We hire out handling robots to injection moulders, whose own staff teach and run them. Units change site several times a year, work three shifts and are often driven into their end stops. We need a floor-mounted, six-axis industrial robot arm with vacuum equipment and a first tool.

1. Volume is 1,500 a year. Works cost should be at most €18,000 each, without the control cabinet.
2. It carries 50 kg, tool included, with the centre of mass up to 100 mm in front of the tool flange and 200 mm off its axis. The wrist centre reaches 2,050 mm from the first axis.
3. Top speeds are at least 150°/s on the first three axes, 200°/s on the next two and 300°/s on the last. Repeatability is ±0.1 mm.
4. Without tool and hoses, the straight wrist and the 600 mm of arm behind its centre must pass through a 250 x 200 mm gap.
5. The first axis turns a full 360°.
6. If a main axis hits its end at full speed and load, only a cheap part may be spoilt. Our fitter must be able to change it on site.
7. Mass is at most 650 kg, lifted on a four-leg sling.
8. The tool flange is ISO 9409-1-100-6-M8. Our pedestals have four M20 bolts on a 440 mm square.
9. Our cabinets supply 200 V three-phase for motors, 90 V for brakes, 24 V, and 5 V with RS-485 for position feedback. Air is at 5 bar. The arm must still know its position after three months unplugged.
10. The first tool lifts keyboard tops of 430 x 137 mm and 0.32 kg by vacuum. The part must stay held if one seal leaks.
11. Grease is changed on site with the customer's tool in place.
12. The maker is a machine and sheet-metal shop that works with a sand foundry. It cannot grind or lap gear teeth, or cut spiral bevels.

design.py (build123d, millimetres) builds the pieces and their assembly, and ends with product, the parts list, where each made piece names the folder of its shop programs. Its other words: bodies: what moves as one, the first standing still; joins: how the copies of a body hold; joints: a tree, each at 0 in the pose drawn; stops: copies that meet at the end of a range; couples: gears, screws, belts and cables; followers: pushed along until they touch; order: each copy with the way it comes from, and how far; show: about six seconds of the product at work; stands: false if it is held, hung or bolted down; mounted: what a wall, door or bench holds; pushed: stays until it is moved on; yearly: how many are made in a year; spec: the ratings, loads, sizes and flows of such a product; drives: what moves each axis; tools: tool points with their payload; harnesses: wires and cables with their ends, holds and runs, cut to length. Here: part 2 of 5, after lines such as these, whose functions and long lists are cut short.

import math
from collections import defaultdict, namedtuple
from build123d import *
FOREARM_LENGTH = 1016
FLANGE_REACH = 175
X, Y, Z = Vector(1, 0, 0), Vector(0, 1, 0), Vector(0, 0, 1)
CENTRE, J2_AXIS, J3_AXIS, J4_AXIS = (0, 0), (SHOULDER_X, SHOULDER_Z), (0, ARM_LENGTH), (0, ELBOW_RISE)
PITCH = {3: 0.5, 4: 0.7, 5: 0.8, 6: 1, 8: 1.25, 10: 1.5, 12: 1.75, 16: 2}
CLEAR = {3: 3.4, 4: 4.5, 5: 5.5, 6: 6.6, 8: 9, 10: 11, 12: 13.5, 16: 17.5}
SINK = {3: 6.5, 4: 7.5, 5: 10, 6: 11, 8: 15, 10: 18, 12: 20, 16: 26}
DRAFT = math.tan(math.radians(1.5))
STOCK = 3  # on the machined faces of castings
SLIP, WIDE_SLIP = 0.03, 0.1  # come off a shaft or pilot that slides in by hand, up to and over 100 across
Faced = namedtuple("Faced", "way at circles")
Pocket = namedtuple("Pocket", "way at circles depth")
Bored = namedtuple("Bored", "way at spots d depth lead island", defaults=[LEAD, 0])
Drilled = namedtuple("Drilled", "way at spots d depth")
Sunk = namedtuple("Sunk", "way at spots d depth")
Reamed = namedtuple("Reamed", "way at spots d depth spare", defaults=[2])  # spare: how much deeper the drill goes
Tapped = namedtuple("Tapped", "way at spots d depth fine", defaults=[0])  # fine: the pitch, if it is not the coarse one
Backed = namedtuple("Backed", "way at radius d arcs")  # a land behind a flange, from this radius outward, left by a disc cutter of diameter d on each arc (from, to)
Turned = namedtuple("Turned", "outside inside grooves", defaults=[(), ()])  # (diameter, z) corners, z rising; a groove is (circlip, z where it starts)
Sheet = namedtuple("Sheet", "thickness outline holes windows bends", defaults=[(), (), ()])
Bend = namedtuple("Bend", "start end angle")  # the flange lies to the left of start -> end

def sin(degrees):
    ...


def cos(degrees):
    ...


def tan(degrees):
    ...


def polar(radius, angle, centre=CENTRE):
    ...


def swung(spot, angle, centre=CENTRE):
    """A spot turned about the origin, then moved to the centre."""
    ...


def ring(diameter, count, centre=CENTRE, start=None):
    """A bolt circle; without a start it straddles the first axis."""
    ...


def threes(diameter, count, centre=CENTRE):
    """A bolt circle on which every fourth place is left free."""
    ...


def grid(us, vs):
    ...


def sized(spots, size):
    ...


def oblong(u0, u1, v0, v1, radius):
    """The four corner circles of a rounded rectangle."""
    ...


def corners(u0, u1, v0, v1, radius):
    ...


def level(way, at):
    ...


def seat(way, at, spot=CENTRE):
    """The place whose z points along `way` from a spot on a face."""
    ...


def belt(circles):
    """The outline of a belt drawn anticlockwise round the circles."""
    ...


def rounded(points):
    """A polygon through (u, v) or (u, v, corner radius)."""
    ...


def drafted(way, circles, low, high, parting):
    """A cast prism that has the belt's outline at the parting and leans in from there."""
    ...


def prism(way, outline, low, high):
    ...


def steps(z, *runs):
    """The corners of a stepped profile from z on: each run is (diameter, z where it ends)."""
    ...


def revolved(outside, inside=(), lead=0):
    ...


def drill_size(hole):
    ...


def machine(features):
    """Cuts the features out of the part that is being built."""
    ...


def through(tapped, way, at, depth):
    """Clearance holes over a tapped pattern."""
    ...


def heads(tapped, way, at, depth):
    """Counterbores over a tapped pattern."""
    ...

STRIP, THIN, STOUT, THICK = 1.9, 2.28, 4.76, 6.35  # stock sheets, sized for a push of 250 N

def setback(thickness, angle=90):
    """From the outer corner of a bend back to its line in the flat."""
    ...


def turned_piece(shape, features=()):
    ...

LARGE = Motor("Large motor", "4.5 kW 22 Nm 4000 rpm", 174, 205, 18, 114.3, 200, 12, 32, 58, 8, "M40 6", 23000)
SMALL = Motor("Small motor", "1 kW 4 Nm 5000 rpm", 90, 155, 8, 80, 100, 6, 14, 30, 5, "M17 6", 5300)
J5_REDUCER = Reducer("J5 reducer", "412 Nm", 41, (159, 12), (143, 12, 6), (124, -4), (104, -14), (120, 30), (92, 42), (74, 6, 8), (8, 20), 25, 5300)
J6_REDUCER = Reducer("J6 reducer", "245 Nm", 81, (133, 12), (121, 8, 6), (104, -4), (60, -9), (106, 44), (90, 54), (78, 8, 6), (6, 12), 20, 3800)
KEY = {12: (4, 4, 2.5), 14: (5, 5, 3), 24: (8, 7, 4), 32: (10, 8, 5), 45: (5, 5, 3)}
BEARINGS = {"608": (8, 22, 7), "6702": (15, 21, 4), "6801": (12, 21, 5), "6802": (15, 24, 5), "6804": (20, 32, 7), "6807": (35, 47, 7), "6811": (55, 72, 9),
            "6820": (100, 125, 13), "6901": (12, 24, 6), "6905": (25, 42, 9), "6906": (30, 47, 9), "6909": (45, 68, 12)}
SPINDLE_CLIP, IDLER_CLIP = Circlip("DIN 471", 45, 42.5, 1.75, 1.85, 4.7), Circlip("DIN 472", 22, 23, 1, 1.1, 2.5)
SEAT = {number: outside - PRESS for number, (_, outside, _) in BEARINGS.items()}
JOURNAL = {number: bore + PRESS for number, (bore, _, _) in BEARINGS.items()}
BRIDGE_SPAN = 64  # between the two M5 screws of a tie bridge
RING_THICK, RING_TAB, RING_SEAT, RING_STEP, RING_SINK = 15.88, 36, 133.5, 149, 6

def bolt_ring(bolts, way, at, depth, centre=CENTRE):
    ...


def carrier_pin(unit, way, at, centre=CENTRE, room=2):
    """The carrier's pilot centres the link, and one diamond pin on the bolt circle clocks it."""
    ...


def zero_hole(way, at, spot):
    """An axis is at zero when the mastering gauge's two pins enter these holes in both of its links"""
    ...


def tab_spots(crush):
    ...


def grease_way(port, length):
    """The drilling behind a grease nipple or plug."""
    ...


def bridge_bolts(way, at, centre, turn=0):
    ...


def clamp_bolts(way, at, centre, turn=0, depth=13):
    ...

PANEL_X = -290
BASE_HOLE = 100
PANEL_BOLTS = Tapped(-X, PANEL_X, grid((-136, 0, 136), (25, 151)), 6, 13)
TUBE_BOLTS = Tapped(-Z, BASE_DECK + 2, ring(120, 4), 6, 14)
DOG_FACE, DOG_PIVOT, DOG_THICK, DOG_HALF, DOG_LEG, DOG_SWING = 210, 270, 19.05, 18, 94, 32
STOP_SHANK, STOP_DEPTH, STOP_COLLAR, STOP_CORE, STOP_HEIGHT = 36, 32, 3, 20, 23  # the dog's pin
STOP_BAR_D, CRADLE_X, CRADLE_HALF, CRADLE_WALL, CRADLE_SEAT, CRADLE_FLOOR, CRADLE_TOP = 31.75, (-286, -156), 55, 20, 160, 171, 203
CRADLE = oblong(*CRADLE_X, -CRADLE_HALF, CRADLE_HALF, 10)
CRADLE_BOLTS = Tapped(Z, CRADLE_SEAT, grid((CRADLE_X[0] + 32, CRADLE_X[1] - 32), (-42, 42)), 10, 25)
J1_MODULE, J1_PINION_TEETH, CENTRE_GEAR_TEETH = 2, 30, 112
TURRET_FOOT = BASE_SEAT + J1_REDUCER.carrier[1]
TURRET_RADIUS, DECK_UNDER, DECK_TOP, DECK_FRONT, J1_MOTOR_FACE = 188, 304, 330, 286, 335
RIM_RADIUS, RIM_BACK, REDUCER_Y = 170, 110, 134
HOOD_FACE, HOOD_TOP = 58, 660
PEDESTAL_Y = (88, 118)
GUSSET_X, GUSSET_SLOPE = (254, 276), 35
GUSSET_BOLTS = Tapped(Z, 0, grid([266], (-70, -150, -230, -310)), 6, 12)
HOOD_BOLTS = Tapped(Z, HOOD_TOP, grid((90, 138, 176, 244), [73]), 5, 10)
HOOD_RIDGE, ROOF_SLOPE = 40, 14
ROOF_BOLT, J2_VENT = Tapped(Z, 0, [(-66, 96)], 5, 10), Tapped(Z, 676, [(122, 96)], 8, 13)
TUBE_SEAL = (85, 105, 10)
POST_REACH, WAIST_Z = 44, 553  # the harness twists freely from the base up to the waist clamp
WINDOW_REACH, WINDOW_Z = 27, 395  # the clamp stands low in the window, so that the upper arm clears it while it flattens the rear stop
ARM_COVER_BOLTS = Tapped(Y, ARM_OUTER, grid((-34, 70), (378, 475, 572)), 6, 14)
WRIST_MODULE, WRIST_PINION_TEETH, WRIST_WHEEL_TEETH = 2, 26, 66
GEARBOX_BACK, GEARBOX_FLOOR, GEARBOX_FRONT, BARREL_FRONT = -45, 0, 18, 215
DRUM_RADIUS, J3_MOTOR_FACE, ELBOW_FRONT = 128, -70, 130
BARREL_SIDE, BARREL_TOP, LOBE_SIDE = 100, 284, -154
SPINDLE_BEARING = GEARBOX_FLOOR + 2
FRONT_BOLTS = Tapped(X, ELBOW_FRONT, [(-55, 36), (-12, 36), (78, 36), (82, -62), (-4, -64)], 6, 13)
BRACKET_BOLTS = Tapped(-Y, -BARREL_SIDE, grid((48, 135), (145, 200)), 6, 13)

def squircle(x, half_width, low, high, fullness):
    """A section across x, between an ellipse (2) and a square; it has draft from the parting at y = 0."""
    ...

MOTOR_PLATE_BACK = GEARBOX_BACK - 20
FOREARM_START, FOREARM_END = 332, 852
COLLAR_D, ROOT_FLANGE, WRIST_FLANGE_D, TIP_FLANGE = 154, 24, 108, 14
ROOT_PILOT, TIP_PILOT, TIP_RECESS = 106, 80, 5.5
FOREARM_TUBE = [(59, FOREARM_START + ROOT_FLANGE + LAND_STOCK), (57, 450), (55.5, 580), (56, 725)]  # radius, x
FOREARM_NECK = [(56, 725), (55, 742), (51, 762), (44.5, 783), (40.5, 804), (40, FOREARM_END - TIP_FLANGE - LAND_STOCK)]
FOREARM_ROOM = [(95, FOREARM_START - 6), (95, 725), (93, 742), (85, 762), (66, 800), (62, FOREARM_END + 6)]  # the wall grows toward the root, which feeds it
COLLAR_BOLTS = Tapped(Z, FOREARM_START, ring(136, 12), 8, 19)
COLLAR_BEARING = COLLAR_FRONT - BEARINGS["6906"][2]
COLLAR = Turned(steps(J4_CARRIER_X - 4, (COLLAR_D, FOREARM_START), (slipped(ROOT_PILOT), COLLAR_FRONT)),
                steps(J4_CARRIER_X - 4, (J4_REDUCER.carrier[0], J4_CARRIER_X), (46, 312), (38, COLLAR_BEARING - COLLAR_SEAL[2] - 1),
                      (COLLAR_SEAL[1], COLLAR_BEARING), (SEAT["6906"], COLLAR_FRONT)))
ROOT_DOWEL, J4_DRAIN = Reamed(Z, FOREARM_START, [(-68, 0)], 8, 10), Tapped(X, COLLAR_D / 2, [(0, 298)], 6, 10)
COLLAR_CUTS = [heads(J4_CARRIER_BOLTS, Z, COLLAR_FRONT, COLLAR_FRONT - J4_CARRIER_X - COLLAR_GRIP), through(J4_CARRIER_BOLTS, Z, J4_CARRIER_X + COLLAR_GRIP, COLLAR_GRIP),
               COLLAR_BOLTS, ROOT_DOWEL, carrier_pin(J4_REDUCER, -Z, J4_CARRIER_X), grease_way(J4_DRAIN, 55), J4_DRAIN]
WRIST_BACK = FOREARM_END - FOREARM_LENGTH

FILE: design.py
WRIST_CIRCLE = 96  # the ribs stand between the threes
WRIST_BOLTS, WRIST_DOWEL = Tapped(-X, WRIST_BACK, threes(WRIST_CIRCLE, 12), 6, 17), Reamed(-X, WRIST_BACK, [(-WRIST_CIRCLE / 2, 0)], 6, 12)
CARTRIDGE_BOLTS = Tapped(-X, WRIST_BACK, ring(70, 4, start=0), 4, 13)  # their heads stand in pockets of the forearm
HOSE_PADS = [bridge_bolts(Y, 60, (480, -30)), bridge_bolts(Y, 62, (690, -22))]
TAB_BOLTS = Tapped(Y, 60, [(728, 28), (744, 28)], 5, 8)
FOREARM_CUTS = [
    Faced(-X, FOREARM_START, [(0, 0, COLLAR_D / 2 + 2)]), Bored(-X, FOREARM_START, [CENTRE], ROOT_PILOT, 5),
    Backed(-X, FOREARM_START + ROOT_FLANGE, 60, 50, [(0, 360)]),
    through(COLLAR_BOLTS, -X, FOREARM_START, ROOT_FLANGE), Reamed(-X, FOREARM_START, ROOT_DOWEL.spots, ROOT_DOWEL.d, 11),
    Faced(X, FOREARM_END, [(0, 0, WRIST_FLANGE_D / 2 + 2)]), Bored(X, FOREARM_END, [CENTRE], TIP_PILOT, TIP_RECESS),
    Bored(X, FOREARM_END - TIP_RECESS, CARTRIDGE_BOLTS.spots, 9.5, 4, 0),
    Backed(X, FOREARM_END - TIP_FLANGE, 41.5, 40, [(rib + 25, rib + 65) for rib in range(0, 360, 90)]),
    through(WRIST_BOLTS, X, FOREARM_END, TIP_FLANGE), Reamed(X, FOREARM_END, WRIST_DOWEL.spots, WRIST_DOWEL.d, 9),
    *HOSE_PADS, TAB_BOLTS, zero_hole(Y, COLLAR_D / 2, (FOREARM_START + ROOT_FLANGE / 2, 0)),
]


def forearm_body():
    root, tip = FOREARM_TUBE[0], FOREARM_NECK[-1]
    with BuildPart() as casting:
        with BuildSketch(Plane((0, 0, 0), x_dir=Y - Z, z_dir=-Y - Z)):
            with BuildLine():
                Polyline(tip, (WRIST_FLANGE_D / 2, tip[1]), (WRIST_FLANGE_D / 2, FOREARM_END + STOCK), (0, FOREARM_END + STOCK),
                         (0, FOREARM_START - STOCK), (COLLAR_D / 2, FOREARM_START - STOCK), (COLLAR_D / 2, root[1]), root)
                Spline(*FOREARM_TUBE)
                Spline(*FOREARM_NECK)
            make_face()
        revolve(axis=Axis.X)
        for turn in range(0, 360, 90):  # ribs across the neck
            loft([Rot(turn, 0, 0) * seat(X, x) * rounded([(-7, 37), (7, 37), (4, top, 3), (-4, top, 3)]) for x, top in ((736, 55), (tip[1] + 1, 53))])
        add([drafted(Y, sized(pad.spots, 11), 30, pad.at, 30) for pad in (*HOSE_PADS, TAB_BOLTS)])
    return casting.part


def forearm_rooms():
    return [seat(X, 0) * revolved(FOREARM_ROOM)]


def make_forearm():
    with BuildPart() as forearm:
        add(forearm_body())
        add(forearm_rooms(), mode=Mode.SUBTRACT)
        machine(FOREARM_CUTS)
    return forearm.part


def make_forearm_collar():
    return turned_piece(COLLAR, COLLAR_CUTS)


# ---------------------------------------------------------------- wrist housing and fork, about the wrist centre, z along J5

TONGUE_RADIUS, TONGUE_UNDER, TONGUE_TOP = 45, -35, 48
LIP_RADIUS, LIP_UNDER = 49, 39  # the lip is the land of the J5 carrier's O-ring
NECK_ROWS = [(-150, 46, -44, 44), (-120, 38, -38, 43), (-90, 35, -34, 44), (-60, 35, -34, 45), (-20, 35, -34, 46)]  # x, half width, under, top
NECK_BORE, CARTRIDGE_SEAT, SLEEVE_D = 56, 62, 36
CROSS_SLEEVE_BOLTS = Tapped(-Z, TONGUE_UNDER, ring(45.5, 4), 4, 8)
J5_CARRIER_BOLTS = bolt_ring(J5_REDUCER.carrier_bolts, Z, TONGUE_TOP, 19)
J5_PORT = Tapped(-Z, TONGUE_UNDER + 2, [(-90, 0)], 6, 8)
WRIST_CUTS = [
    Faced(Z, TONGUE_TOP, [(0, 0, LIP_RADIUS + 2)]), Bored(Z, TONGUE_TOP, [CENTRE], 60, 4), J5_CARRIER_BOLTS, carrier_pin(J5_REDUCER, Z, TONGUE_TOP),
    Faced(-Z, TONGUE_UNDER, [(0, 0, TONGUE_RADIUS + 2)]), Bored(-Z, TONGUE_UNDER, [CENTRE], SLEEVE_D, 15), CROSS_SLEEVE_BOLTS,
    Sunk(-Z, TONGUE_UNDER, J5_PORT.spots, 11, 2), J5_PORT,
    Faced(-X, WRIST_BACK, [(0, 0, WRIST_FLANGE_D / 2 + 2)]), Bored(-X, WRIST_BACK, [CENTRE], CARTRIDGE_SEAT, 42),
    Drilled(-X, WRIST_BACK, WRIST_BOLTS.spots, drill_size(WRIST_BOLTS), 27), WRIST_BOLTS, WRIST_DOWEL, CARTRIDGE_BOLTS, zero_hole(Y, WRIST_FLANGE_D / 2, (WRIST_BACK + 11, 0)),
]


def wrist_body():
    d = 2 * TONGUE_RADIUS
    with BuildPart() as casting:
        loft([squircle(*row, 3) for row in NECK_ROWS])
        add(seat(X, 0) * Rot(0, 0, 90) * revolved([*steps(WRIST_BACK - 5, (WRIST_FLANGE_D, WRIST_BACK + 22)), (WRIST_FLANGE_D - 8, WRIST_BACK + 26), (60, WRIST_BACK + 28)]))
        add(revolved(steps(TONGUE_UNDER - 25, (d, TONGUE_TOP + 25))))
        fillet(casting.edges(Select.NEW), 4)
        add(revolved([(d - 1, LIP_UNDER), *steps(LIP_UNDER + 4, (2 * LIP_RADIUS, TONGUE_TOP + 25))]))
        for turn in range(0, 360, 90):  # ribs in line with the forearm's
            loft([Rot(turn, 0, 0) * seat(X, x) * rounded([(-7, 30), (7, 30), (4, top, 3), (-4, top, 3)]) for x, top in ((WRIST_BACK + 21, 53.5), (-106, 35))])
        add(drafted(Y, oblong(WRIST_BACK - 3.5, 60, -70, 70, 5), -60, 60, 0), mode=Mode.INTERSECT)
        for z, side in ((TONGUE_UNDER - 3.2, -1), (TONGUE_TOP + 3.2, 1)):  # draft on the tongue's faces
            edge = z - side * 60 * DRAFT
            add(prism(X, rounded([(-60, edge), (0, z), (60, edge), (60, z + 30 * side), (-60, z + 30 * side)]), -60, 60), mode=Mode.SUBTRACT)
    return casting.part


def wrist_rooms():
    with BuildPart() as room:
        add(seat(X, 0) * revolved(steps(WRIST_BACK - 5, (NECK_BORE, -16), (42, 0))))
        add(revolved([(NECK_BORE - 2, -22), (NECK_BORE + 2, -20), (NECK_BORE + 2, 36), (NECK_BORE, 40), (NECK_BORE, TONGUE_TOP + 5)]))
    return [room.part]


def make_wrist_housing():
    with BuildPart() as housing:
        add(wrist_body())
        add(wrist_rooms(), mode=Mode.SUBTRACT)
        machine(WRIST_CUTS)
    return housing.part


FORK_TOP = TONGUE_TOP + J5_REDUCER.carrier[1] - J5_REDUCER.flange[1]
RING_UNDER, RING_RADIUS = 57, 82
CHEEK_TOP, CHEEK_UNDER, CHEEK_RADIUS = -37, -70, 52
FORK_FRONT, FORK_SIDE, UPRIGHT_X = 108, 62, 72
CHEEK_MODULE, CHEEK_TEETH, IDLER_TEETH = 1.5, 27, 29
IDLER_ANGLE = math.degrees(math.acos(UPRIGHT_X / (CHEEK_MODULE * (CHEEK_TEETH + IDLER_TEETH))))
IDLER = (UPRIGHT_X / 2, UPRIGHT_X / 2 * tan(IDLER_ANGLE))
GEAR_FLOOR, CHEEK_SEAL = -53, (55, 63, 5)  # the seal runs on the cross sleeve, between the cheek's bearing and the open air
CHEEK_BEARING = GEAR_FLOOR + BEARINGS["6811"][2]
CHEEK_LIP = CHEEK_BEARING + CHEEK_SEAL[2] + 0.5
WEB = [(48.5, -4), (88, -60), (FORK_FRONT, -FORK_SIDE), (FORK_FRONT, FORK_SIDE), (88, 60), (48.5, 4), (48.2, 0)]  # clears the neck at both ends of J5
CHEEK_COVER_BOLTS = Tapped(-Z, CHEEK_UNDER, [(-44, 0), (-10, -43), (45, -42), (80, -40), (80, 40), (-10, 43)], 4, 9)
UPRIGHT_SLEEVE_BOLTS = Tapped(-Z, -41, ring(45.5, 4, (UPRIGHT_X, 0))[::3], 4, 10)
J5_CASE_BOLTS = bolt_ring(J5_REDUCER.bolts, Z, FORK_TOP, 14)
J6_CASE_BOLTS = bolt_ring(J6_REDUCER.bolts, X, FORK_FRONT, 15)
IDLER_BOLT, CHEEK_DRAIN = Tapped(-Z, GEAR_FLOOR + 2.5, [IDLER], 4, 16), Tapped(-Y, -CHEEK_RADIUS - 2.5, [(70, -60)], 6, 10)
J6_INLET = Tapped(Y, 48, [(93, 0)], 6, 8)  # it leads to the last mitre pair; the nipple lies below the face of the web, which stops J5 on the neck
FORK_CUTS = [
    Faced(Z, FORK_TOP, [(0, 0, RING_RADIUS + 2), (104, -56, 12), (104, 56, 12)]),
    Bored(Z, FORK_TOP, [CENTRE], J5_REDUCER.body[0], FORK_TOP - RING_UNDER + 1), J5_CASE_BOLTS,
    Bored(Z, RING_UNDER - 1, [CENTRE], 2 * LIP_RADIUS + 5, RING_UNDER - LIP_UNDER, 0),
    Faced(-Z, CHEEK_UNDER, [(0, 0, CHEEK_RADIUS + 2), (104, -56, 12), (104, 56, 12)]),
    Pocket(-Z, CHEEK_UNDER, [(0, 0, 37.5), (UPRIGHT_X, 0, 28.5), (*IDLER, 25)], GEAR_FLOOR - CHEEK_UNDER),
    Bored(-Z, GEAR_FLOOR, [CENTRE], SEAT["6811"], BEARINGS["6811"][2]),
    Bored(-Z, CHEEK_BEARING, [CENTRE], CHEEK_SEAL[1], CHEEK_LIP - CHEEK_BEARING),
    Bored(-Z, CHEEK_LIP, [CENTRE], CHEEK_SEAL[0] + 3, 3, 0),
    Bored(-Z, GEAR_FLOOR, [(UPRIGHT_X, 0)], 56, UPRIGHT_SLEEVE_BOLTS.at - GEAR_FLOOR, 0),
    Bored(-Z, UPRIGHT_SLEEVE_BOLTS.at, [(UPRIGHT_X, 0)], SLEEVE_D, 33),
    Sunk(-Z, GEAR_FLOOR, [IDLER], 8, IDLER_BOLT.at - GEAR_FLOOR), IDLER_BOLT, UPRIGHT_SLEEVE_BOLTS, CHEEK_COVER_BOLTS,
    Faced(X, FORK_FRONT, oblong(-72, 72, -76, 84, 10)),
    Bored(X, FORK_FRONT, [CENTRE], J6_REDUCER.pilot[0], 4.5),
    Bored(X, FORK_FRONT - 4.5, [CENTRE], J6_REDUCER.back[0] + 4, 6, 0),
    Bored(X, FORK_FRONT - 10.5, [CENTRE], 40, 22, 0),
    J6_CASE_BOLTS,
    grease_way(CHEEK_DRAIN, 28), CHEEK_DRAIN, zero_hole(Y, FORK_SIDE + 4, (FORK_FRONT - 9, 14)),
    Sunk(Y, FORK_SIDE + 6, J6_INLET.spots, 16, FORK_SIDE + 6 - J6_INLET.at), grease_way(J6_INLET, 30), J6_INLET,
]


def fork_casting():
    with BuildPart() as casting:
        for outline, low, high in (([(0, 0, RING_RADIUS), (104, -56, 7), (104, 56, 7)], RING_UNDER, FORK_TOP + 4.5),
                                   ([(0, 0, CHEEK_RADIUS), (104, -48, 7), (104, 48, 7)], CHEEK_UNDER - 3.5, CHEEK_TOP + 0.5)):
            with BuildPart() as cheek:
                extrude(level(Z, low - 1) * belt(outline), high - low + 2, Z)
                add(drafted(Y, oblong(-100, FORK_FRONT + 2.9, low, high, 3), -90, 90, 0), mode=Mode.INTERSECT)
        extrude(level(Z, CHEEK_TOP - 4) * rounded(WEB), RING_UNDER - CHEEK_TOP + 8, Z)
        add(drafted(Y, oblong(90, FORK_FRONT + 3.5, CHEEK_TOP - 9, RING_UNDER + 14, 3), -FORK_SIDE - 1.5, FORK_SIDE + 1.5, 0))
        add(seat(X, 0) * Rot(0, 0, 90) * revolved([(110, 87), (128, 92), (135, 100), (135, FORK_FRONT + 2), (0, FORK_FRONT + 4.5)]))
    return casting.part


def make_fork():
    with BuildPart() as fork:
        add(fork_casting())
        machine(FORK_CUTS)
    return fork.part


COVER_Z = FORK_TOP + J5_REDUCER.flange[1]
WRIST_COVER = Turned([(159, 0), (159, 7), (152, 11), (130, 12), (124, 19), (116, 22), (108, 23), (88, 23), (85, 24), (56, 24), (53, 25)],
                     steps(0, (J5_REDUCER.pilot[0], 4.5), (110, 18), (0, 25)))
J5_DRAIN = Tapped(Z, 25, [CENTRE], 6, 10)
WRIST_COVER_CUTS = [heads(J5_CASE_BOLTS, Z, 12, 6), through(J5_CASE_BOLTS, Z, 6, 6), J5_DRAIN]


def make_wrist_cover():
    return turned_piece(WRIST_COVER, WRIST_COVER_CUTS)


# Tool flange to ISO 9409-1-100-6-M8; its face is z = 0
FLANGE_BACK = FORK_FRONT + J6_REDUCER.carrier[1] - FLANGE_REACH
FLANGE_D, FLANGE_RECESS, GREASE_ROOM = 125, 63, 50
TOOL_FLANGE = Turned(steps(FLANGE_BACK - 3, (FLANGE_D, 0)),
                     steps(FLANGE_BACK - 3, (J6_REDUCER.carrier[0], FLANGE_BACK), (GREASE_ROOM, FLANGE_BACK + 3.5), (0, -6), (FLANGE_RECESS, 0)))
J6_CARRIER_BOLTS = bolt_ring(J6_REDUCER.carrier_bolts, Z, FLANGE_BACK, 12)
TOOL_BOLTS = Tapped(Z, 0, ring(100, 6), 8, 19)
TOOL_DOWEL = Reamed(Z, 0, [(50, 0)], 8, 8)
J6_OUTLET = Tapped(-X, -FLANGE_D / 2, [(0, FLANGE_BACK + 3.5)], 6, 8)  # in the rim, so that the tool stays on while the grease is changed
TOOL_FLANGE_CUTS = [heads(J6_CARRIER_BOLTS, Z, 0, 7), through(J6_CARRIER_BOLTS, Z, -7, 6), TOOL_BOLTS, TOOL_DOWEL, carrier_pin(J6_REDUCER, -Z, FLANGE_BACK),
                    J6_OUTLET, Drilled(*J6_OUTLET[:3], 4, (FLANGE_D - GREASE_ROOM) / 2 + 1)]


def make_tool_flange():
    return turned_piece(TOOL_FLANGE, TOOL_FLANGE_CUTS)


# ---------------------------------------------------------------- spur gears

Spur = namedtuple("Spur", "shape module teeth low high keyed cuts", defaults=[0, ()])
# The shop has no gear grinder, so the teeth are hobbed last, in steel that is bought quenched and tempered, and no quench moves them.
# Their flanks see 610 MPa at peak torque, and bear 750 without end
PRESSURE_ANGLE, BACKLASH = 20, 0.06  # the backlash comes off each tooth


def tip(module, teeth):
    return module * (teeth + 2)


def half_tooth(module, teeth, radius, backlash):
    """Half the angle that an involute tooth takes up at this radius."""
    pitch = module * teeth / 2
    involute = lambda angle: math.tan(angle) - angle
    pressure = math.acos(min(pitch * cos(PRESSURE_ANGLE) / radius, 1))
    return math.degrees((math.pi * module / 2 - backlash) / (2 * pitch) + involute(math.radians(PRESSURE_ANGLE)) - involute(pressure))


def tooth_gap(module, teeth, root, top, middle, backlash=BACKLASH):
    """The outline of the gap whose middle lies at this angle."""
    foot = max(root, module * teeth / 2 * cos(PRESSURE_ANGLE))
    radii = [root, foot, (foot + top) / 2, top]
    flanks = [[polar(r, middle + side * (180 / teeth - half_tooth(module, teeth, r, backlash))) for r in radii] for side in (-1, 1)]
    edges = [Edge.make_line(flanks[0][k], flanks[1][k]) for k in (0, 3)] + [Edge.make_three_point_arc(*f[1:]) for f in flanks]
    return Face(Wire(edges + [Edge.make_line(*f[:2]) for f in flanks if foot > root]))


def keyway_reach(bore):
    _, height, depth = KEY[bore]
    return bore / 2 + height - depth + 0.3


def keyway(bore, low, high):
    return Pos(0, 0, low) * Solid.make_box(keyway_reach(bore), KEY[bore][0], high - low, Plane((0, -KEY[bore][0] / 2, 0)))


def keyseat(shaft, low, length):
    width, _, depth = KEY[int(shaft)]
    return Pocket(X, shaft / 2, [(0, low + width / 2, width / 2), (0, low + length - width / 2, width / 2)], depth)


def cut_teeth(module, teeth, low, high, backlash):
    """Cuts the gaps out of the part that is being built."""
    pitch = module * teeth / 2
    gap = prism(Z, tooth_gap(module, teeth, pitch - 1.25 * module, pitch + 1.2 * module, 180 / teeth, backlash), low, high)
    with PolarLocations(0, teeth):
        add(gap, mode=Mode.SUBTRACT, clean=False)


def spur_piece(gear):
    with BuildPart() as part:
        add(turned_piece(gear.shape, gear.cuts))
        if gear.keyed:
            add(keyway(gear.keyed, gear.shape.outside[0][1], gear.high), mode=Mode.SUBTRACT)
        cut_teeth(gear.module, gear.teeth, gear.low, gear.high, BACKLASH)
    return part.part


SHAFT_SHOULDER = 5  # above a motor's face
J1_PINION = Spur(Turned(steps(SHAFT_SHOULDER, (50, 34), (tip(J1_MODULE, J1_PINION_TEETH), LARGE.reach + 0.5)), steps(SHAFT_SHOULDER, (LARGE.shaft, LARGE.reach + 0.5))),
                 J1_MODULE, J1_PINION_TEETH, 34, LARGE.reach + 0.5, LARGE.shaft)
CENTRE_GEAR_Z, CENTRE_GEAR_PILOT = 279, 100
CENTRE_GEAR_BOLTS = Tapped(-Z, TURRET_FOOT - CENTRE_GEAR_Z, ring(124, 6), 8, 10)
CENTRE_GEAR = Spur(Turned(steps(0, (tip(J1_MODULE, CENTRE_GEAR_TEETH), 20)), steps(0, (CENTRE_GEAR_PILOT, 11), (190, 20))),
                   J1_MODULE, CENTRE_GEAR_TEETH, 0, 20, 0, [through(CENTRE_GEAR_BOLTS, Z, 11, 11)])
WHEEL_PILOT, WHEEL_WIDTH, WHEEL_FLANGE, J4_WHEEL_X, J5_WHEEL_X = 44, 12, 68, -8, -37
J4_WHEEL_BOLTS, J5_WHEEL_BOLTS = Tapped(-Z, J4_WHEEL_X, ring(58, 6), 5, 9), Tapped(Z, J5_WHEEL_X, ring(58, 6), 5, 9)
WRIST_WHEEL = Spur(Turned(steps(0, (tip(WRIST_MODULE, WRIST_WHEEL_TEETH), WHEEL_WIDTH)), steps(0, (WHEEL_PILOT, WHEEL_WIDTH))), WRIST_MODULE, WRIST_WHEEL_TEETH,
                   0, WHEEL_WIDTH, 0, [heads(J5_WHEEL_BOLTS, Z, WHEEL_WIDTH, 6), through(J5_WHEEL_BOLTS, Z, WHEEL_WIDTH - 6, 6)])


def wrist_pinion(wheel_middle):
    low, high = (wheel_middle - MOTOR_PLATE_BACK + side * (WHEEL_WIDTH / 2 + 1) for side in (-1, 1))
    shape = Turned(steps(SHAFT_SHOULDER, (34, low), (tip(WRIST_MODULE, WRIST_PINION_TEETH), high)), steps(SHAFT_SHOULDER, (SMALL.shaft, SMALL.reach + 0.5), (22, high)))
    return Spur(shape, WRIST_MODULE, WRIST_PINION_TEETH, low, high, SMALL.shaft)


J4_PINION, J5_PINION = wrist_pinion(J4_WHEEL_X - WHEEL_WIDTH / 2), wrist_pinion(J5_WHEEL_X + WHEEL_WIDTH / 2)
# The cheek's gears, sleeves and bevel shafts are measured from the plane of the wrist centre.
SLEEVE_START, SLEEVE_END, CHEEK_HUB_END, CHEEK_GEAR_SPAN = 22, 47, 62, (55, 67)
CHEEK_GEAR = Spur(Turned(steps(SLEEVE_END, (19, CHEEK_GEAR_SPAN[0]), (tip(CHEEK_MODULE, CHEEK_TEETH), CHEEK_GEAR_SPAN[1])), steps(SLEEVE_END, (12, CHEEK_HUB_END), (22, CHEEK_GEAR_SPAN[1]))),
                  CHEEK_MODULE, CHEEK_TEETH, *CHEEK_GEAR_SPAN, 12)
# The idler's bearing lies between the gear's lip and a circlip, and its inner ring between the pin's collar and a washer.
IDLER_BEARING_Z = CHEEK_GEAR_SPAN[0] + 1.5
IDLER_BEARING_END = IDLER_BEARING_Z + BEARINGS["608"][2]
IDLER_GEAR = Spur(Turned(steps(CHEEK_GEAR_SPAN[0], (tip(CHEEK_MODULE, IDLER_TEETH), CHEEK_GEAR_SPAN[1])), steps(CHEEK_GEAR_SPAN[0], (19, IDLER_BEARING_Z), (SEAT["608"], CHEEK_GEAR_SPAN[1])),
                         [(IDLER_CLIP, IDLER_BEARING_END)]), CHEEK_MODULE, IDLER_TEETH, *CHEEK_GEAR_SPAN)


def make_centre_gear():
    return spur_piece(CENTRE_GEAR)


def make_j1_pinion():
    return spur_piece(J1_PINION)


def make_j4_pinion():
    return spur_piece(J4_PINION)


def make_j5_pinion():
    return spur_piece(J5_PINION)


def make_wrist_wheel():
    return spur_piece(WRIST_WHEEL)


def make_cheek_gear():
    return spur_piece(CHEEK_GEAR)


def make_idler_gear():
    return spur_piece(IDLER_GEAR)


# ---------------------------------------------------------------- involute splines of the long wrist drives

# Each has a plain nose and bevelled teeth, so that it finds its socket unseen, and a neck for the hob to run out in.
Splining = namedtuple("Splining", "module teeth neck nose length")
J5_SPLINE, J6_SPLINE = Splining(0.8, 33, 24.2, 7, 22), Splining(0.5, 25, 11, 3, 20)
SPLINE_PLAY, RUN_OUT, RAMP = 0.03, 10, 3


def spline_span(spline, end, way):
    """From and to where the teeth reach; the shaft runs from its end along `way`."""
    return sorted(end + way * s for s in (spline.nose, spline.nose + spline.length))


def spline_shoulder(spline, end, way):
    return end + way * (spline.nose + spline.length + RUN_OUT)


def spline_end(spline, end, way):
    """The corners of the blank between the shaft's end and the shoulder."""
    (low, high), (first, final), d = spline_span(spline, end, way), sorted((end, spline_shoulder(spline, end, way))), tip(*spline[:2])
    return [(spline.neck, first), (spline.neck, low), (d, low + RAMP), (d, high - RAMP), (spline.neck, high), (spline.neck, final)]


def splined(blank, spline, end, way):
    with BuildPart() as shaft:
        add(blank)
        cut_teeth(spline.module, spline.teeth, *spline_span(spline, end, way), SPLINE_PLAY)
    return shaft.part


def spline_bore(spline):
    return round(spline.module * (spline.teeth - 1.2), 1)


def spline_socket(spline):
    """The broach's section."""
    module, teeth = spline[:2]
    with BuildSketch() as section:
        Circle(module * (teeth / 2 + 1.15))
        with PolarLocations(0, teeth):
            add(tooth_gap(module, teeth, module * (teeth / 2 - 1), module * (teeth / 2 + 1.4), 180 / teeth, 0), mode=Mode.SUBTRACT)
    return section.face()


# ---------------------------------------------------------------- mitre gears, cut on their shafts; the cone's apex is the origin

Mitre = namedtuple("Mitre", "module teeth face recess back")
Bevel = namedtuple("Bevel", "mitre shape cuts")
BIG_MITRE, SMALL_MITRE = Mitre(2.5, 20, 8, 23, 30), Mitre(2, 16, 5.5, 15, 20)
ADDENDUM, DEDENDUM = 0.9, 1.1


def cone_distance(mitre):
    return mitre.module * mitre.teeth / 2 / sin(45)


def bevel(mitre, runs, bores, cuts, tail=()):
    pitch, rise, toe = mitre.module * mitre.teeth / 2, ADDENDUM * mitre.module * sin(45), 1 - mitre.face / cone_distance(mitre)
    crown, front = (round(2 * (pitch + rise), 1), round(pitch - rise, 1)), round((pitch - rise) * toe, 1)
    outside = [(round(crown[0] * toe, 1), front), crown, (crown[0], crown[1] + 1), (crown[0] - 2 * (mitre.back - crown[1] - 1), mitre.back), *steps(mitre.back, *runs), *tail]
    return Bevel(mitre, Turned(outside, steps(front, (round(2 * pitch * toe), mitre.recess), *bores)), cuts)


def mitre_gap(mitre, height=1.2):
    """The gap's outline on the back cone's tangent plane, on the +x side."""
    reach = cone_distance(mitre)
    back_plane = Plane((0, 0, reach / cos(45)), x_dir=(1, 0, -1), z_dir=(1, 0, 1))
    return back_plane * tooth_gap(mitre.module, mitre.teeth / cos(45), reach - DEDENDUM * mitre.module, reach + height * mitre.module, 0)


def bevel_piece(shaft):
    outline = mitre_gap(shaft.mitre).outer_wire()
    gap = Solid.make_loft([outline.scale(f, about=(0, 0, 0)) for f in (0.6, 1.2)], ruled=True)
    with BuildPart() as part:
        add(turned_piece(shaft.shape, shaft.cuts))
        with PolarLocations(0, shaft.mitre.teeth):
            add(gap, mode=Mode.SUBTRACT, clean=False)
    return part.part


SHIM, SHIMS = 0.5, {12: 18, 14: 20, 15: 21, 30: 42}  # DIN 988, by bore; the one behind each mitre gear is picked to set its mesh
CARTRIDGE_FLANGE, LOCK_NUT_HEIGHT, COUPLING_LENGTH = 5, 9, 50
CARTRIDGE_MOUTH = CARTRIDGE_FLANGE - WRIST_BACK
CARTRIDGE_BEARINGS = (34, CARTRIDGE_MOUTH - BEARINGS["6906"][2])
J5_BEVEL_END, J6_BEVEL_END = 220, 247
J5_THREAD_END, STEADY_Z = spline_shoulder(J5_SPLINE, J5_BEVEL_END, -1), J5_BEVEL_END - BEARINGS["6702"][2]
J5_BEVEL = bevel(BIG_MITRE, [(35, CARTRIDGE_BEARINGS[0] - SHIM), (30, J5_THREAD_END)],
                 [(SEAT["6802"], BIG_MITRE.recess + 10), (20, BIG_MITRE.recess + 12), (19, STEADY_Z), (SEAT["6702"], J5_BEVEL_END)], [], spline_end(J5_SPLINE, J5_BEVEL_END, -1))
J6_BEVEL = bevel(SMALL_MITRE, [(17.5, BIG_MITRE.recess - SHIM), (JOURNAL["6802"], BIG_MITRE.recess + 10), (15, J6_BEVEL_END - COUPLING_LENGTH / 2), (SMALL.shaft, J6_BEVEL_END)],
                 [(0, J6_BEVEL_END)], [keyseat(SMALL.shaft, J6_BEVEL_END - 22, 20)])
J5_INPUT_SEAT = 40
J5_INPUT_BEVEL = bevel(BIG_MITRE, [(22, J5_INPUT_SEAT - SHIM), (14, 80)], [(0, 80)], [keyseat(14, 43, 20), Tapped(Z, 80, [CENTRE], 5, 11)])
SHORT_BEVEL = bevel(SMALL_MITRE, [(15.5, SLEEVE_START - SHIM), (12, 61.5)], [(0, 61.5)], [keyseat(12, 48, 12), Tapped(Z, 61.5, [CENTRE], 5, 11)])


def make_j5_bevel_pinion():
    return splined(bevel_piece(J5_BEVEL), J5_SPLINE, J5_BEVEL_END, -1)


def make_j6_bevel_pinion():
    return bevel_piece(J6_BEVEL)

def make_j5_input_bevel():
    return bevel_piece(J5_INPUT_BEVEL)


def make_short_bevel():
    return bevel_piece(SHORT_BEVEL)


# ---------------------------------------------------------------- shafts, sleeves and tubes

CABLE_TUBE = Turned(steps(TUBE_BOLTS.at - 8, (138, TUBE_BOLTS.at), (BASE_HOLE - SLIP, TUBE_BOLTS.at + 12), (TUBE_SEAL[0], DECK_TOP - 1)),
                    [(84, TUBE_BOLTS.at - 8), (78, TUBE_BOLTS.at - 5), (78, DECK_TOP - 4), (82, DECK_TOP - 1)])
CABLE_TUBE_CUTS = [through(TUBE_BOLTS, -Z, TUBE_BOLTS.at - 8, 8)]
SPINDLE_END, SPINDLE_GROOVE = 196, SPINDLE_BEARING + BEARINGS["6909"][2]
J4_SPINDLE = Turned(steps(J4_WHEEL_X - WHEEL_WIDTH, (WHEEL_PILOT - SLIP, J4_WHEEL_X), (WHEEL_FLANGE, -1), (51, SPINDLE_BEARING), (JOURNAL["6909"], SPINDLE_GROOVE + 6))
                    + steps(SPINDLE_GROOVE + 8, (45 - SLIP, SPINDLE_END)), steps(J4_WHEEL_X - WHEEL_WIDTH, (35, SPINDLE_END)), [(SPINDLE_CLIP, SPINDLE_GROOVE)])
J4_SPINDLE_CUTS = [keyseat(45, SPINDLE_END - 23, 20), J4_WHEEL_BOLTS]
# The hub is pressed into the quill, so the J5 wheel runs between the bearings in the motor plate and the collar. The hub's funnel guides the J6 shaft in.
TIGHT, HUB_SPIGOT, HUB_END = 0.05, 22, 33
QUILL_START, QUILL_END, QUILL_D, QUILL_BORE = 3, 380, 31.75, 19.05
J5_HUB = Turned(steps(GEARBOX_BACK - 7, (JOURNAL["6807"], GEARBOX_BACK), (38.5, GEARBOX_BACK + 1), (WHEEL_FLANGE, J5_WHEEL_X), (WHEEL_PILOT - SLIP, J5_WHEEL_X + WHEEL_WIDTH),
                      (31, QUILL_START), (HUB_SPIGOT + TIGHT, HUB_END)), [*steps(GEARBOX_BACK - 7, (25, QUILL_START - 5), (17, HUB_END - 6)), (QUILL_BORE, HUB_END)])
QUILL_TRACK, QUILL_SHOULDER, QUILL_BEARING = COLLAR_BEARING - 15, spline_shoulder(J5_SPLINE, QUILL_END, -1), QUILL_END - BEARINGS["6801"][2]
J5_QUILL = Turned([*steps(QUILL_START, (QUILL_D, QUILL_TRACK), (JOURNAL["6906"], QUILL_SHOULDER - 4)), (27.5, QUILL_SHOULDER), *spline_end(J5_SPLINE, QUILL_END, -1)],
                  steps(QUILL_START, (HUB_SPIGOT, HUB_END + 1), (QUILL_BORE, QUILL_BEARING), (SEAT["6801"], QUILL_END)))
# The drive tube joins the quill to the wrist's pinion, with a splined bush pressed into each end.
DRIVE_TUBE_D, DRIVE_TUBE_WALL, BUSH_D, BUSH_LENGTH = 38.1, 3.175, 33, 31
TUBE_START, TUBE_END = QUILL_SHOULDER + 0.5, FOREARM_LENGTH - J5_THREAD_END - 0.5
DRIVE_TUBE = Turned(steps(TUBE_START, (DRIVE_TUBE_D, TUBE_END)),
                    steps(TUBE_START, (BUSH_D, TUBE_START + BUSH_LENGTH), (DRIVE_TUBE_D - 2 * DRIVE_TUBE_WALL, TUBE_END - BUSH_LENGTH), (BUSH_D, TUBE_END)))
SPLINE_BUSH = Turned(steps(0, (BUSH_D + TIGHT, BUSH_LENGTH)), [(28.6, 0), *steps(2, (spline_bore(J5_SPLINE), BUSH_LENGTH))])
# The J6 shaft is two lengths of bright bar, pressed together with the quill's bearing between them. It runs at up to 4,800 rpm, and would whirl at 12,000.
SHAFT_START, SHAFT_END, DRIVE_SHAFT_D, SHAFT_JOINT = MOTOR_PLATE_BACK + SMALL.reach + 0.5, FOREARM_LENGTH - J6_BEVEL_END - 1, 15.875, QUILL_END + 22
REAR_SHAFT = Turned([*spline_end(J6_SPLINE, SHAFT_START, 1), *steps(spline_shoulder(J6_SPLINE, SHAFT_START, 1), (DRIVE_SHAFT_D, QUILL_BEARING), (JOURNAL["6801"], SHAFT_JOINT))])
FRONT_SHAFT = Turned([*steps(QUILL_END, (DRIVE_SHAFT_D, spline_shoulder(J6_SPLINE, SHAFT_END, -1))), *spline_end(J6_SPLINE, SHAFT_END, -1)],
                     steps(QUILL_END, (JOURNAL["6801"] - 0.03, SHAFT_JOINT + 2), (0, SHAFT_END)))
COUPLING = Turned([*steps(0, (23, COUPLING_LENGTH + 2)), (20, COUPLING_LENGTH + 6)],
                  [*steps(0, (SMALL.shaft, COUPLING_LENGTH / 2 + 1), (spline_bore(J6_SPLINE), COUPLING_LENGTH)), (17, COUPLING_LENGTH + 6)])
COUPLING_CUTS = [Tapped(-X, -11.5, [(0, 12)], 4, 7)]
CARTRIDGE = Turned(steps(CARTRIDGE_BEARINGS[0], (NECK_BORE - 3, -WRIST_BACK - 40), (CARTRIDGE_SEAT - SLIP, -WRIST_BACK), (TIP_PILOT - SLIP, CARTRIDGE_MOUTH)),
                   steps(CARTRIDGE_BEARINGS[0], (SEAT["6906"], CARTRIDGE_BEARINGS[0] + 9), (43, CARTRIDGE_BEARINGS[1]), (SEAT["6906"], CARTRIDGE_MOUTH)))
CARTRIDGE_CUTS = [through(CARTRIDGE_BOLTS, Z, CARTRIDGE_MOUTH, CARTRIDGE_FLANGE)]
SLEEVE_BORE = steps(SLEEVE_START, (SEAT["6901"], SLEEVE_START + 6), (21, SLEEVE_END - 6), (SEAT["6901"], SLEEVE_END))
CROSS_SLEEVE = Turned(steps(SLEEVE_START, (SLEEVE_D - SLIP, -TONGUE_UNDER), (JOURNAL["6811"], -GEAR_FLOOR)), SLEEVE_BORE + steps(SLEEVE_END + 1, (25, -GEAR_FLOOR)))
CROSS_GRIP = 9.5
CROSS_SLEEVE_CUTS = [heads(CROSS_SLEEVE_BOLTS, Z, -GEAR_FLOOR, TONGUE_UNDER - GEAR_FLOOR - CROSS_GRIP), through(CROSS_SLEEVE_BOLTS, Z, CROSS_GRIP - TONGUE_UNDER, CROSS_GRIP)]
UPRIGHT_SLEEVE = Turned(steps(SLEEVE_START, (SLEEVE_D - SLIP, -UPRIGHT_SLEEVE_BOLTS.at), (55, SLEEVE_END)), SLEEVE_BORE)
UPRIGHT_SLEEVE_CUTS = [Sunk(Z, SLEEVE_END, CROSS_SLEEVE_BOLTS.spots[::3], SINK[4], 2), Drilled(Z, SLEEVE_END - 2, CROSS_SLEEVE_BOLTS.spots[::3], CLEAR[4], 5)]
IDLER_PIN = Turned(steps(-GEAR_FLOOR - 2, (8 - SLIP, -GEAR_FLOOR), (12, IDLER_BEARING_Z), (8, IDLER_BEARING_END - 0.2)), steps(-GEAR_FLOOR - 2, (CLEAR[4], IDLER_BEARING_END - 0.2)))
# The spacers stand between two inner rings, so that the nut's or the screw's pull passes the balls by.
CARTRIDGE_SPACER = Turned(*(steps(CARTRIDGE_BEARINGS[0] + 9, (d, CARTRIDGE_BEARINGS[1])) for d in (35, 30.1)))
SLEEVE_SPACER = Turned(*(steps(SLEEVE_START + 6, (d, SLEEVE_END - 6)) for d in (15.8, 12.1)))
LARGE_END_WASHER = Turned(steps(0, (42, 4)), steps(0, (CLEAR[8], 4)))
SMALL_END_WASHER = Turned(steps(0, (20, 2)), steps(0, (CLEAR[5], 2)))
STOP_PIN = Turned(steps(-STOP_DEPTH, (STOP_SHANK + TIGHT, 0), (STOP_SHANK + 4, STOP_COLLAR), (STOP_CORE, STOP_HEIGHT)))
STOP_THREAD = Tapped(Z, STOP_HEIGHT, [CENTRE], 8, 19)  # for the screw that keeps the dog on
STOP_BAR, BAR_SINK = Turned(steps(CRADLE_X[0], (STOP_BAR_D, CRADLE_X[1]))), 9
BAR_BOLT = Tapped(Z, CRADLE_FLOOR, [(CRADLE_X[0] + CRADLE_WALL / 2, 0)], 6, 13)
STOP_BAR_CUTS = [Sunk(X, STOP_BAR_D / 2, [BAR_BOLT.spots[0][::-1]], SINK[6], BAR_SINK), Drilled(X, STOP_BAR_D / 2 - BAR_SINK, [BAR_BOLT.spots[0][::-1]], CLEAR[6], STOP_BAR_D - BAR_SINK + 1)]
CRADLE_CUTS = [Pocket(Z, CRADLE_TOP, oblong(CRADLE_X[0] + CRADLE_WALL, CRADLE_X[1] - CRADLE_WALL, -CRADLE_HALF - 12, CRADLE_HALF + 12, 10), CRADLE_TOP - CRADLE_FLOOR),
               Pocket(Z, CRADLE_TOP, oblong(CRADLE_X[0] - 12, CRADLE_X[1] + 12, -16, 16, 10), CRADLE_TOP - CRADLE_FLOOR),
               through(CRADLE_BOLTS, Z, CRADLE_FLOOR, CRADLE_FLOOR - CRADLE_SEAT), BAR_BOLT]


def make_cable_tube():
    return turned_piece(CABLE_TUBE, CABLE_TUBE_CUTS)


def make_j4_spindle():
    return turned_piece(J4_SPINDLE, J4_SPINDLE_CUTS)


def make_j5_hub():
    return turned_piece(J5_HUB, [J5_WHEEL_BOLTS])


def make_j5_quill():
    return splined(turned_piece(J5_QUILL), J5_SPLINE, QUILL_END, -1)


def make_coupling():
    length, socket = COUPLING.outside[-1][1], spline_socket(J6_SPLINE)
    with BuildPart() as coupling:
        add(turned_piece(COUPLING, COUPLING_CUTS))
        extrude(socket, length, Z, mode=Mode.SUBTRACT)
        add(keyway(SMALL.shaft, 0, length), mode=Mode.SUBTRACT)
    return coupling.part


def make_cartridge():
    return turned_piece(CARTRIDGE, CARTRIDGE_CUTS)


def make_cross_sleeve():
    return turned_piece(CROSS_SLEEVE, CROSS_SLEEVE_CUTS)


def make_upright_sleeve():
    return turned_piece(UPRIGHT_SLEEVE, UPRIGHT_SLEEVE_CUTS)


def make_cartridge_spacer():
    return turned_piece(CARTRIDGE_SPACER)


def make_sleeve_spacer():
    return turned_piece(SLEEVE_SPACER)


def make_idler_pin():
    return turned_piece(IDLER_PIN)


def make_large_end_washer():
    return turned_piece(LARGE_END_WASHER)


def make_small_end_washer():
    return turned_piece(SMALL_END_WASHER)


def make_spline_bush():
    socket = spline_socket(J5_SPLINE)
    with BuildPart() as bush:
        add(turned_piece(SPLINE_BUSH))
        extrude(socket, BUSH_LENGTH, Z, mode=Mode.SUBTRACT)
    return bush.part


def make_drive_tube():
    return turned_piece(DRIVE_TUBE)


def make_rear_shaft():
    return splined(turned_piece(REAR_SHAFT), J6_SPLINE, SHAFT_START, 1)


def make_front_shaft():
    return splined(turned_piece(FRONT_SHAFT), J6_SPLINE, SHAFT_END, -1)


def make_stop_pin():
    return turned_piece(STOP_PIN, [STOP_THREAD])


def make_stop_bar():
    with BuildPart() as bar:
        add(revolved(STOP_BAR.outside))
        machine(STOP_BAR_CUTS)
    return bar.part


def make_stop_cradle():
    return milled_plate(Z, CRADLE, CRADLE_SEAT, CRADLE_TOP, CRADLE_CUTS)


# ---------------------------------------------------------------- covers, panels and brackets

COVER_END, COVER_INNER, COVER_FRONT, COVER_REAR, COVER_UNDER, COVER_BEVEL = -196, 81, 253, -164, 345, 30
COVER_CREASE = 8  # behind the roof's ridge the end wall turns in by this angle


def tapped_through(way, at, spots, thread, fine=0):
    return Tapped(way, at, spots, thread, math.ceil(THICK + 2 * PITCH[thread]), fine)


def turret_cover():
    """The end wall is the base, in the turret's x and z."""
    t, square, half = THIN, setback(THIN), setback(THIN, 45)
    outer, top = COVER_END - t, HOOD_TOP + t - square
    first = COVER_FRONT - COVER_BEVEL - half
    second = first + COVER_BEVEL / sin(45) - 2 * half
    on_front = lambda y, z: (second - half + y - outer - COVER_BEVEL, z)
    on_top = lambda x, y: (x, top - square + y - outer)

    def on_flange(x, along):
        y, z = HOOD_FACE + along * sin(GUSSET_SLOPE), HOOD_TOP + along * cos(GUSSET_SLOPE)
        return polar(-square if x is None else x - COVER_FRONT + t - 2 * square, -GUSSET_SLOPE, on_front(y, z))

    pitch, skew = math.degrees(math.atan(tan(ROOF_SLOPE) * cos(COVER_CREASE))), math.degrees(math.atan(tan(COVER_CREASE) * cos(ROOF_SLOPE)))
    roof_bend = math.degrees(math.acos(sin(COVER_CREASE) * sin(ROOF_SLOPE)))
    back, gain = setback(t, roof_bend), 2 * setback(t, COVER_CREASE)
    on_eave = lambda along, beyond=0: swung((along, t - back + beyond), pitch, (HOOD_RIDGE + gain, HOOD_TOP))  # along the sloping roof's bend, and across it
    on_slope = lambda along, y: on_eave(*swung((along, y - outer), skew, (0, -back)))
    crease, wall, root = HOOD_RIDGE - 1, HOOD_TOP - 1, outer + square - 5
    rear = crease + gain + (COVER_REAR - crease) / cos(COVER_CREASE) + setback(t, 90 - COVER_CREASE)
    ridge, eave = -3, (rear + 5 - HOOD_RIDGE) / cos(pitch)
    shoulder = on_eave(eave)[1] - 9
    outline = [(rear - 30, COVER_UNDER), (on_flange(None, -320)[0] - 8, COVER_UNDER), polar(-8, -GUSSET_SLOPE, on_flange(None, -320)),
               (*on_flange(GUSSET_X[1], -320), 3), (*on_flange(GUSSET_X[1], -6), 3), polar(-4, -GUSSET_SLOPE, on_flange(None, -6)),
               (second + 20, wall), (first - 3, wall), (first - 3, top - 5), (first - 6, top - 5), on_top(first - 6, COVER_END + 5), on_top(first + 6, COVER_END + 5),
               on_top(COVER_FRONT, outer + COVER_BEVEL), (*on_top(COVER_FRONT, COVER_INNER), 3), on_top(HOOD_RIDGE, COVER_INNER),
               on_top(HOOD_RIDGE, root), on_top(crease - 0.5, root), on_eave(ridge, -5), on_eave(ridge, 5), (*on_slope(ridge, RIM_BACK - 4), 3), (*on_slope(eave * cos(skew), RIM_BACK - 4), 5),
               on_eave(eave, 5), on_eave(eave, -5), (rear + 5, shoulder), (rear - 30, shoulder, 5)]
    holes = [(*flat(*spot), CLEAR[bolts.d] + 0.4) for flat, bolts in ((on_top, HOOD_BOLTS), (on_slope, ROOF_BOLT), (on_flange, GUSSET_BOLTS)) for spot in bolts.spots]
    bends = [Bend((crease, COVER_UNDER), (crease, top - 5), -COVER_CREASE), Bend((rear, COVER_UNDER), (rear, shoulder), COVER_CREASE - 90),
             Bend(on_eave(eave), on_eave(ridge), -roof_bend), Bend((HOOD_RIDGE, top), (first - 6, top), -90),
             Bend((first, wall), (first, COVER_UNDER), -45), Bend((second, wall), (second, COVER_UNDER), -45),
             Bend(on_flange(None, -6), on_flange(None, -320), 90)]
    return Sheet(t, outline, holes, (), bends)


def hat(thickness, length, width, height, brim, holes, hole):
    """A hat section along v; its crown's underside is z = 0 and its brims lie `height` below the crown's top."""
    square = setback(thickness)
    crown = width / 2 - square
    foot = crown + height - 2 * square
    flat = lambda u: math.copysign(foot - square + abs(u) - width / 2 + thickness, u)
    bends = [Bend((side * u, side * length / 2), (side * u, -side * length / 2), angle) for u, angle in ((crown, -90), (foot, 90)) for side in (1, -1)]
    return Sheet(thickness, corners(flat(-brim), flat(brim), -length / 2, length / 2, 3), [(flat(u), v, hole) for u, v in holes], (), bends)


TURRET_COVER = turret_cover()
ARM_COVER_HEIGHT, ARM_COVER_MIDDLE, BRIDGE_HEIGHT = 48, (18, 475), 18
ARM_COVER = hat(THIN, 236, 76, ARM_COVER_HEIGHT, 61, [(x - ARM_COVER_MIDDLE[0], z - ARM_COVER_MIDDLE[1]) for x, z in ARM_COVER_BOLTS.spots], CLEAR[6] + 0.4)
HOSE_TAB = Sheet(STRIP, [(720, 20, 3), (752, 20, 3), (752, 42), (784, 86, 3), (762, 86, 3), (730, 42), (720, 36, 3)], sized(TAB_BOLTS.spots, CLEAR[5] + 0.3))  # keeps the hoses on their side
TIE_BRIDGE = hat(STRIP, 16, 40, BRIDGE_HEIGHT, 39, ring(BRIDGE_SPAN, 2, start=0), CLEAR[5] + 0.3)


def post(height, half, slot_drops=(), reach=POST_REACH):
    bend, neck = reach - setback(THICK), reach - 18
    top = bend - setback(THICK) + height
    slots = [corners(-5, 5, top - drop - 3.5, top - drop + 3.5, 2) for drop in slot_drops]
    return Sheet(THICK, [(-43, -10, 4), (43, -10, 4), (43, 9, 4), (half, neck), (half, top, 4), (-half, top, 4), (-half, neck), (-43, 9, 4)],
                 sized(ring(BRIDGE_SPAN, 2, start=0), CLEAR[5]), slots, [Bend((-half, bend), (half, bend), 90)])


WINDOW_STAND = 38  # from the post's foot to the middle of its clamp
WAIST_POST, HOSE_POST = post(PEDESTAL_Y[0] + 30, 30), post(108, 15, (10, 26))
WINDOW_POST = post(WINDOW_STAND + 15, 30, reach=WINDOW_REACH)._replace(holes=())
WINDOW_FOOT = through(bridge_bolts(Z, 0, CENTRE), -Z, 0, THICK)  # these holes lie near the bend, and are drilled after it
WAIST_CLAMP, WINDOW_CLAMP = clamp_bolts(-Y, POST_REACH - THICK, (0, PEDESTAL_Y[0]), 90, 9), clamp_bolts(Y, WINDOW_REACH, (0, WINDOW_STAND), 0, 9)


def crush_ring(crush):
    """From its nose along x"""
    radius, nose, tab = crush.outside / 2, crush.nose / 2, RING_TAB / 2
    start, end = 180 - math.degrees(math.asin(nose / radius)), math.degrees(math.asin(tab / radius))
    quarter = (end - start) / 4
    round_side = [(*polar(radius / cos(quarter), start + k * quarter, (radius, 0)), radius - 0.5) for k in (1, 3)]
    side = [(0, nose), polar(radius, start, (radius, 0)), *round_side, polar(radius, end, (radius, 0)), (crush.length, tab)]
    return Sheet(RING_THICK, [(u, -v, *rest) for u, v, *rest in side] + side[::-1], [(radius, 0, crush.bore)])


def tab_holes(crush):
    return [Sunk(Z, RING_THICK, tab_spots(crush), SINK[5], RING_SINK), Drilled(Z, RING_THICK - RING_SINK, tab_spots(crush), CLEAR[5], RING_THICK - RING_SINK + 0.5)]


STOP_DOG = Sheet(DOG_THICK, [(-DOG_HALF, -DOG_LEG, 4), (DOG_HALF, -DOG_LEG, 4), (DOG_HALF, DOG_HALF, 17), (-DOG_HALF, DOG_HALF, 17)], [(0, 0, STOP_CORE + 0.5)])

# Threads of the push-in fittings, the bulkhead unions, the tool socket and the fuse holder: diameter, pitch
FITTING_SIZE, UNION_SIZE, TOOL_SOCKET_SIZE, FUSE_SIZE = (12, 1.5), (16, 1), (16, 1.5), (12, 1)
UNION_HOLE = UNION_SIZE[0] + 0.5
PANEL_FACE = PANEL_X - THICK
BATTERY_SPOT, AIR_INLET, EARTH_STUD, FUSE_SPOT = (90, 90), (33, 56), (14, 124), (33, 90)
# Heavy-duty housings to EN 175301-801, lying along y: sizes 24 B and 16 B, by their screws' span and their window's length
Housing = namedtuple("Housing", "spot span window")
POWER_SOCKET, SIGNAL_SOCKET = Housing((-54, 62), 130, 112), Housing((-66, 114), 103, 86)


def socket_holes(housing, centre=CENTRE):
    return grid([centre[0] + side * housing.span / 2 for side in (-1, 1)], (centre[1] - 16, centre[1] + 16))


SOCKET_BOLTS = tapped_through(-X, PANEL_FACE, [spot for housing in (POWER_SOCKET, SIGNAL_SOCKET) for spot in socket_holes(housing, housing.spot)], 4)
BATTERY_BOLTS = tapped_through(-X, PANEL_FACE, ring(92, 2, BATTERY_SPOT), 4)
CONNECTOR_PANEL_CUTS = [SOCKET_BOLTS, BATTERY_BOLTS, tapped_through(-X, PANEL_FACE, [EARTH_STUD], 5), tapped_through(-X, PANEL_FACE, [FUSE_SPOT], *FUSE_SIZE)]
CONNECTOR_PANEL = Sheet(THICK, corners(-147, 147, 14, 164, 8), [*sized(PANEL_BOLTS.spots, CLEAR[6]), (*BATTERY_SPOT, 24), (*AIR_INLET, UNION_HOLE)],
                        [corners(y - length / 2, y + length / 2, z - 18, z + 18, 2) for (y, z), _, length in (POWER_SOCKET, SIGNAL_SOCKET)])

PLATE_FACE = ELBOW_FRONT + THICK
TOOL_SOCKET, AIR_OUTLET, OPTION_CAP = (24, -20), (56, -42), (-44, -22)
ELBOW_COVER_BOLTS = tapped_through(X, PLATE_FACE, grid((-200, -124), (-52, 30)), 6)
OPTION_BOLTS = tapped_through(X, PLATE_FACE, [(OPTION_CAP[0], OPTION_CAP[1] + v) for v in (-32, 32)], 4)
ELBOW_PLATE_CUTS = [ELBOW_COVER_BOLTS, OPTION_BOLTS, tapped_through(X, PLATE_FACE, [TOOL_SOCKET], *TOOL_SOCKET_SIZE)]
ELBOW_PLATE = Sheet(THICK, corners(-212, 92, -73, 48, 8), [*sized(FRONT_BOLTS.spots, CLEAR[6]), (*AIR_OUTLET, UNION_HOLE)])

HOOD_CREASE, HOOD_SWEEP, HOOD_WING, HOOD_HIGH = -226, 24, 140, 112
GUARD_SPOTS = [(122, 6), (122, 66)]  # along the wing from the crease, z
HOOD_BEND = HOOD_CREASE + setback(STOUT, HOOD_SWEEP)
HOOD_ROOF = HOOD_HIGH - setback(STOUT)
ELBOW_COVER = Sheet(STOUT, [(-108, -70, 5), (-108, HOOD_ROOF + 150, 8), (HOOD_BEND + 4, HOOD_ROOF + 150, 8), (HOOD_BEND + 4, HOOD_ROOF - 8), (HOOD_CREASE - HOOD_WING, HOOD_ROOF - 8, 16),
                           (HOOD_CREASE - HOOD_WING, -20, 16), (HOOD_CREASE - 50, -30), (HOOD_BEND - 4, -62), (HOOD_BEND + 4, -62)],
                    sized([*ELBOW_COVER_BOLTS.spots, *((2 * HOOD_BEND - HOOD_CREASE - s, z) for s, z in GUARD_SPOTS)], CLEAR[6] + 0.4), (),
                    [Bend((HOOD_BEND + 4, HOOD_ROOF), (-108, HOOD_ROOF), -90), Bend((HOOD_BEND, -62), (HOOD_BEND, HOOD_ROOF - 8), -HOOD_SWEEP)])
# The guard shields the J3 encoder; its flange lies inside the cover's wing. u runs forward from the corner of its bend.
WING = Pos(PLATE_FACE + STOUT, HOOD_CREASE, 0) * Rot(0, 0, -HOOD_SWEEP)
GUARD_CORNER = (WING * Pos(-STOUT, -HOOD_WING - 8, 0)).position
GUARD_BEND = -setback(THICK, 90 - HOOD_SWEEP)
GUARD = Sheet(THICK, [(40, -10, 4), (40, 84, 4), (-14, 84), (-140, 30, 10), (-200, -74, 10), (-90, -74, 20), (-14, -46), (-14, -10)], (),
              [[(-30, -35, 6), (-30, 47, 6), (-72, 22, 30), (-116, -54, 6), (-80, -56, 20)]], [Bend((GUARD_BEND, 84), (GUARD_BEND, -10), HOOD_SWEEP - 90)])
GUARD_FLANGE = Pos(0, 0, THICK) * Rot(0, 90 - HOOD_SWEEP, 0)
GUARD_BOLTS = tapped_through(Z, 0, [(HOOD_WING + 8 - s, z) for s, z in GUARD_SPOTS], 6)

CHEEK_COVER = Sheet(THICK, [(-51, -51, 50), (104, -51, 6), (104, 51, 6), (-51, 51, 50)], sized(CHEEK_COVER_BOLTS.spots, CLEAR[4]))
CHEEK_NIPPLE, CHEEK_BRIDGE = tapped_through(-Z, 0, [(36, -18)], 6), bridge_bolts(-Z, 0, (44, 8), 20)

BRACKET_FACE, BRACKET_FRONT = -BARREL_SIDE - THICK, 345
EJECTORS, EJECTOR_Z = (92, 178, 240, 302), 120
EJECTOR_SIZE = (54, 52, 178)
EJECTOR_BOLTS = tapped_through(-Y, BRACKET_FACE, grid(EJECTORS, (EJECTOR_Z + 58, EJECTOR_Z + 150)), 5)
BRACKET_BEND = BRACKET_FRONT - setback(THICK)
EJECTOR_BRACKET = Sheet(THICK, corners(36, BRACKET_BEND + 76, 116, 308, 6), sized(BRACKET_BOLTS.spots, CLEAR[6]), (), [Bend((BRACKET_BEND, 308), (BRACKET_BEND, 116), 90)])
VALVE_FACE, VALVE_SPOT, VALVE_WIDTH = LOBE_SIDE - THICK, (-62, 226), 22
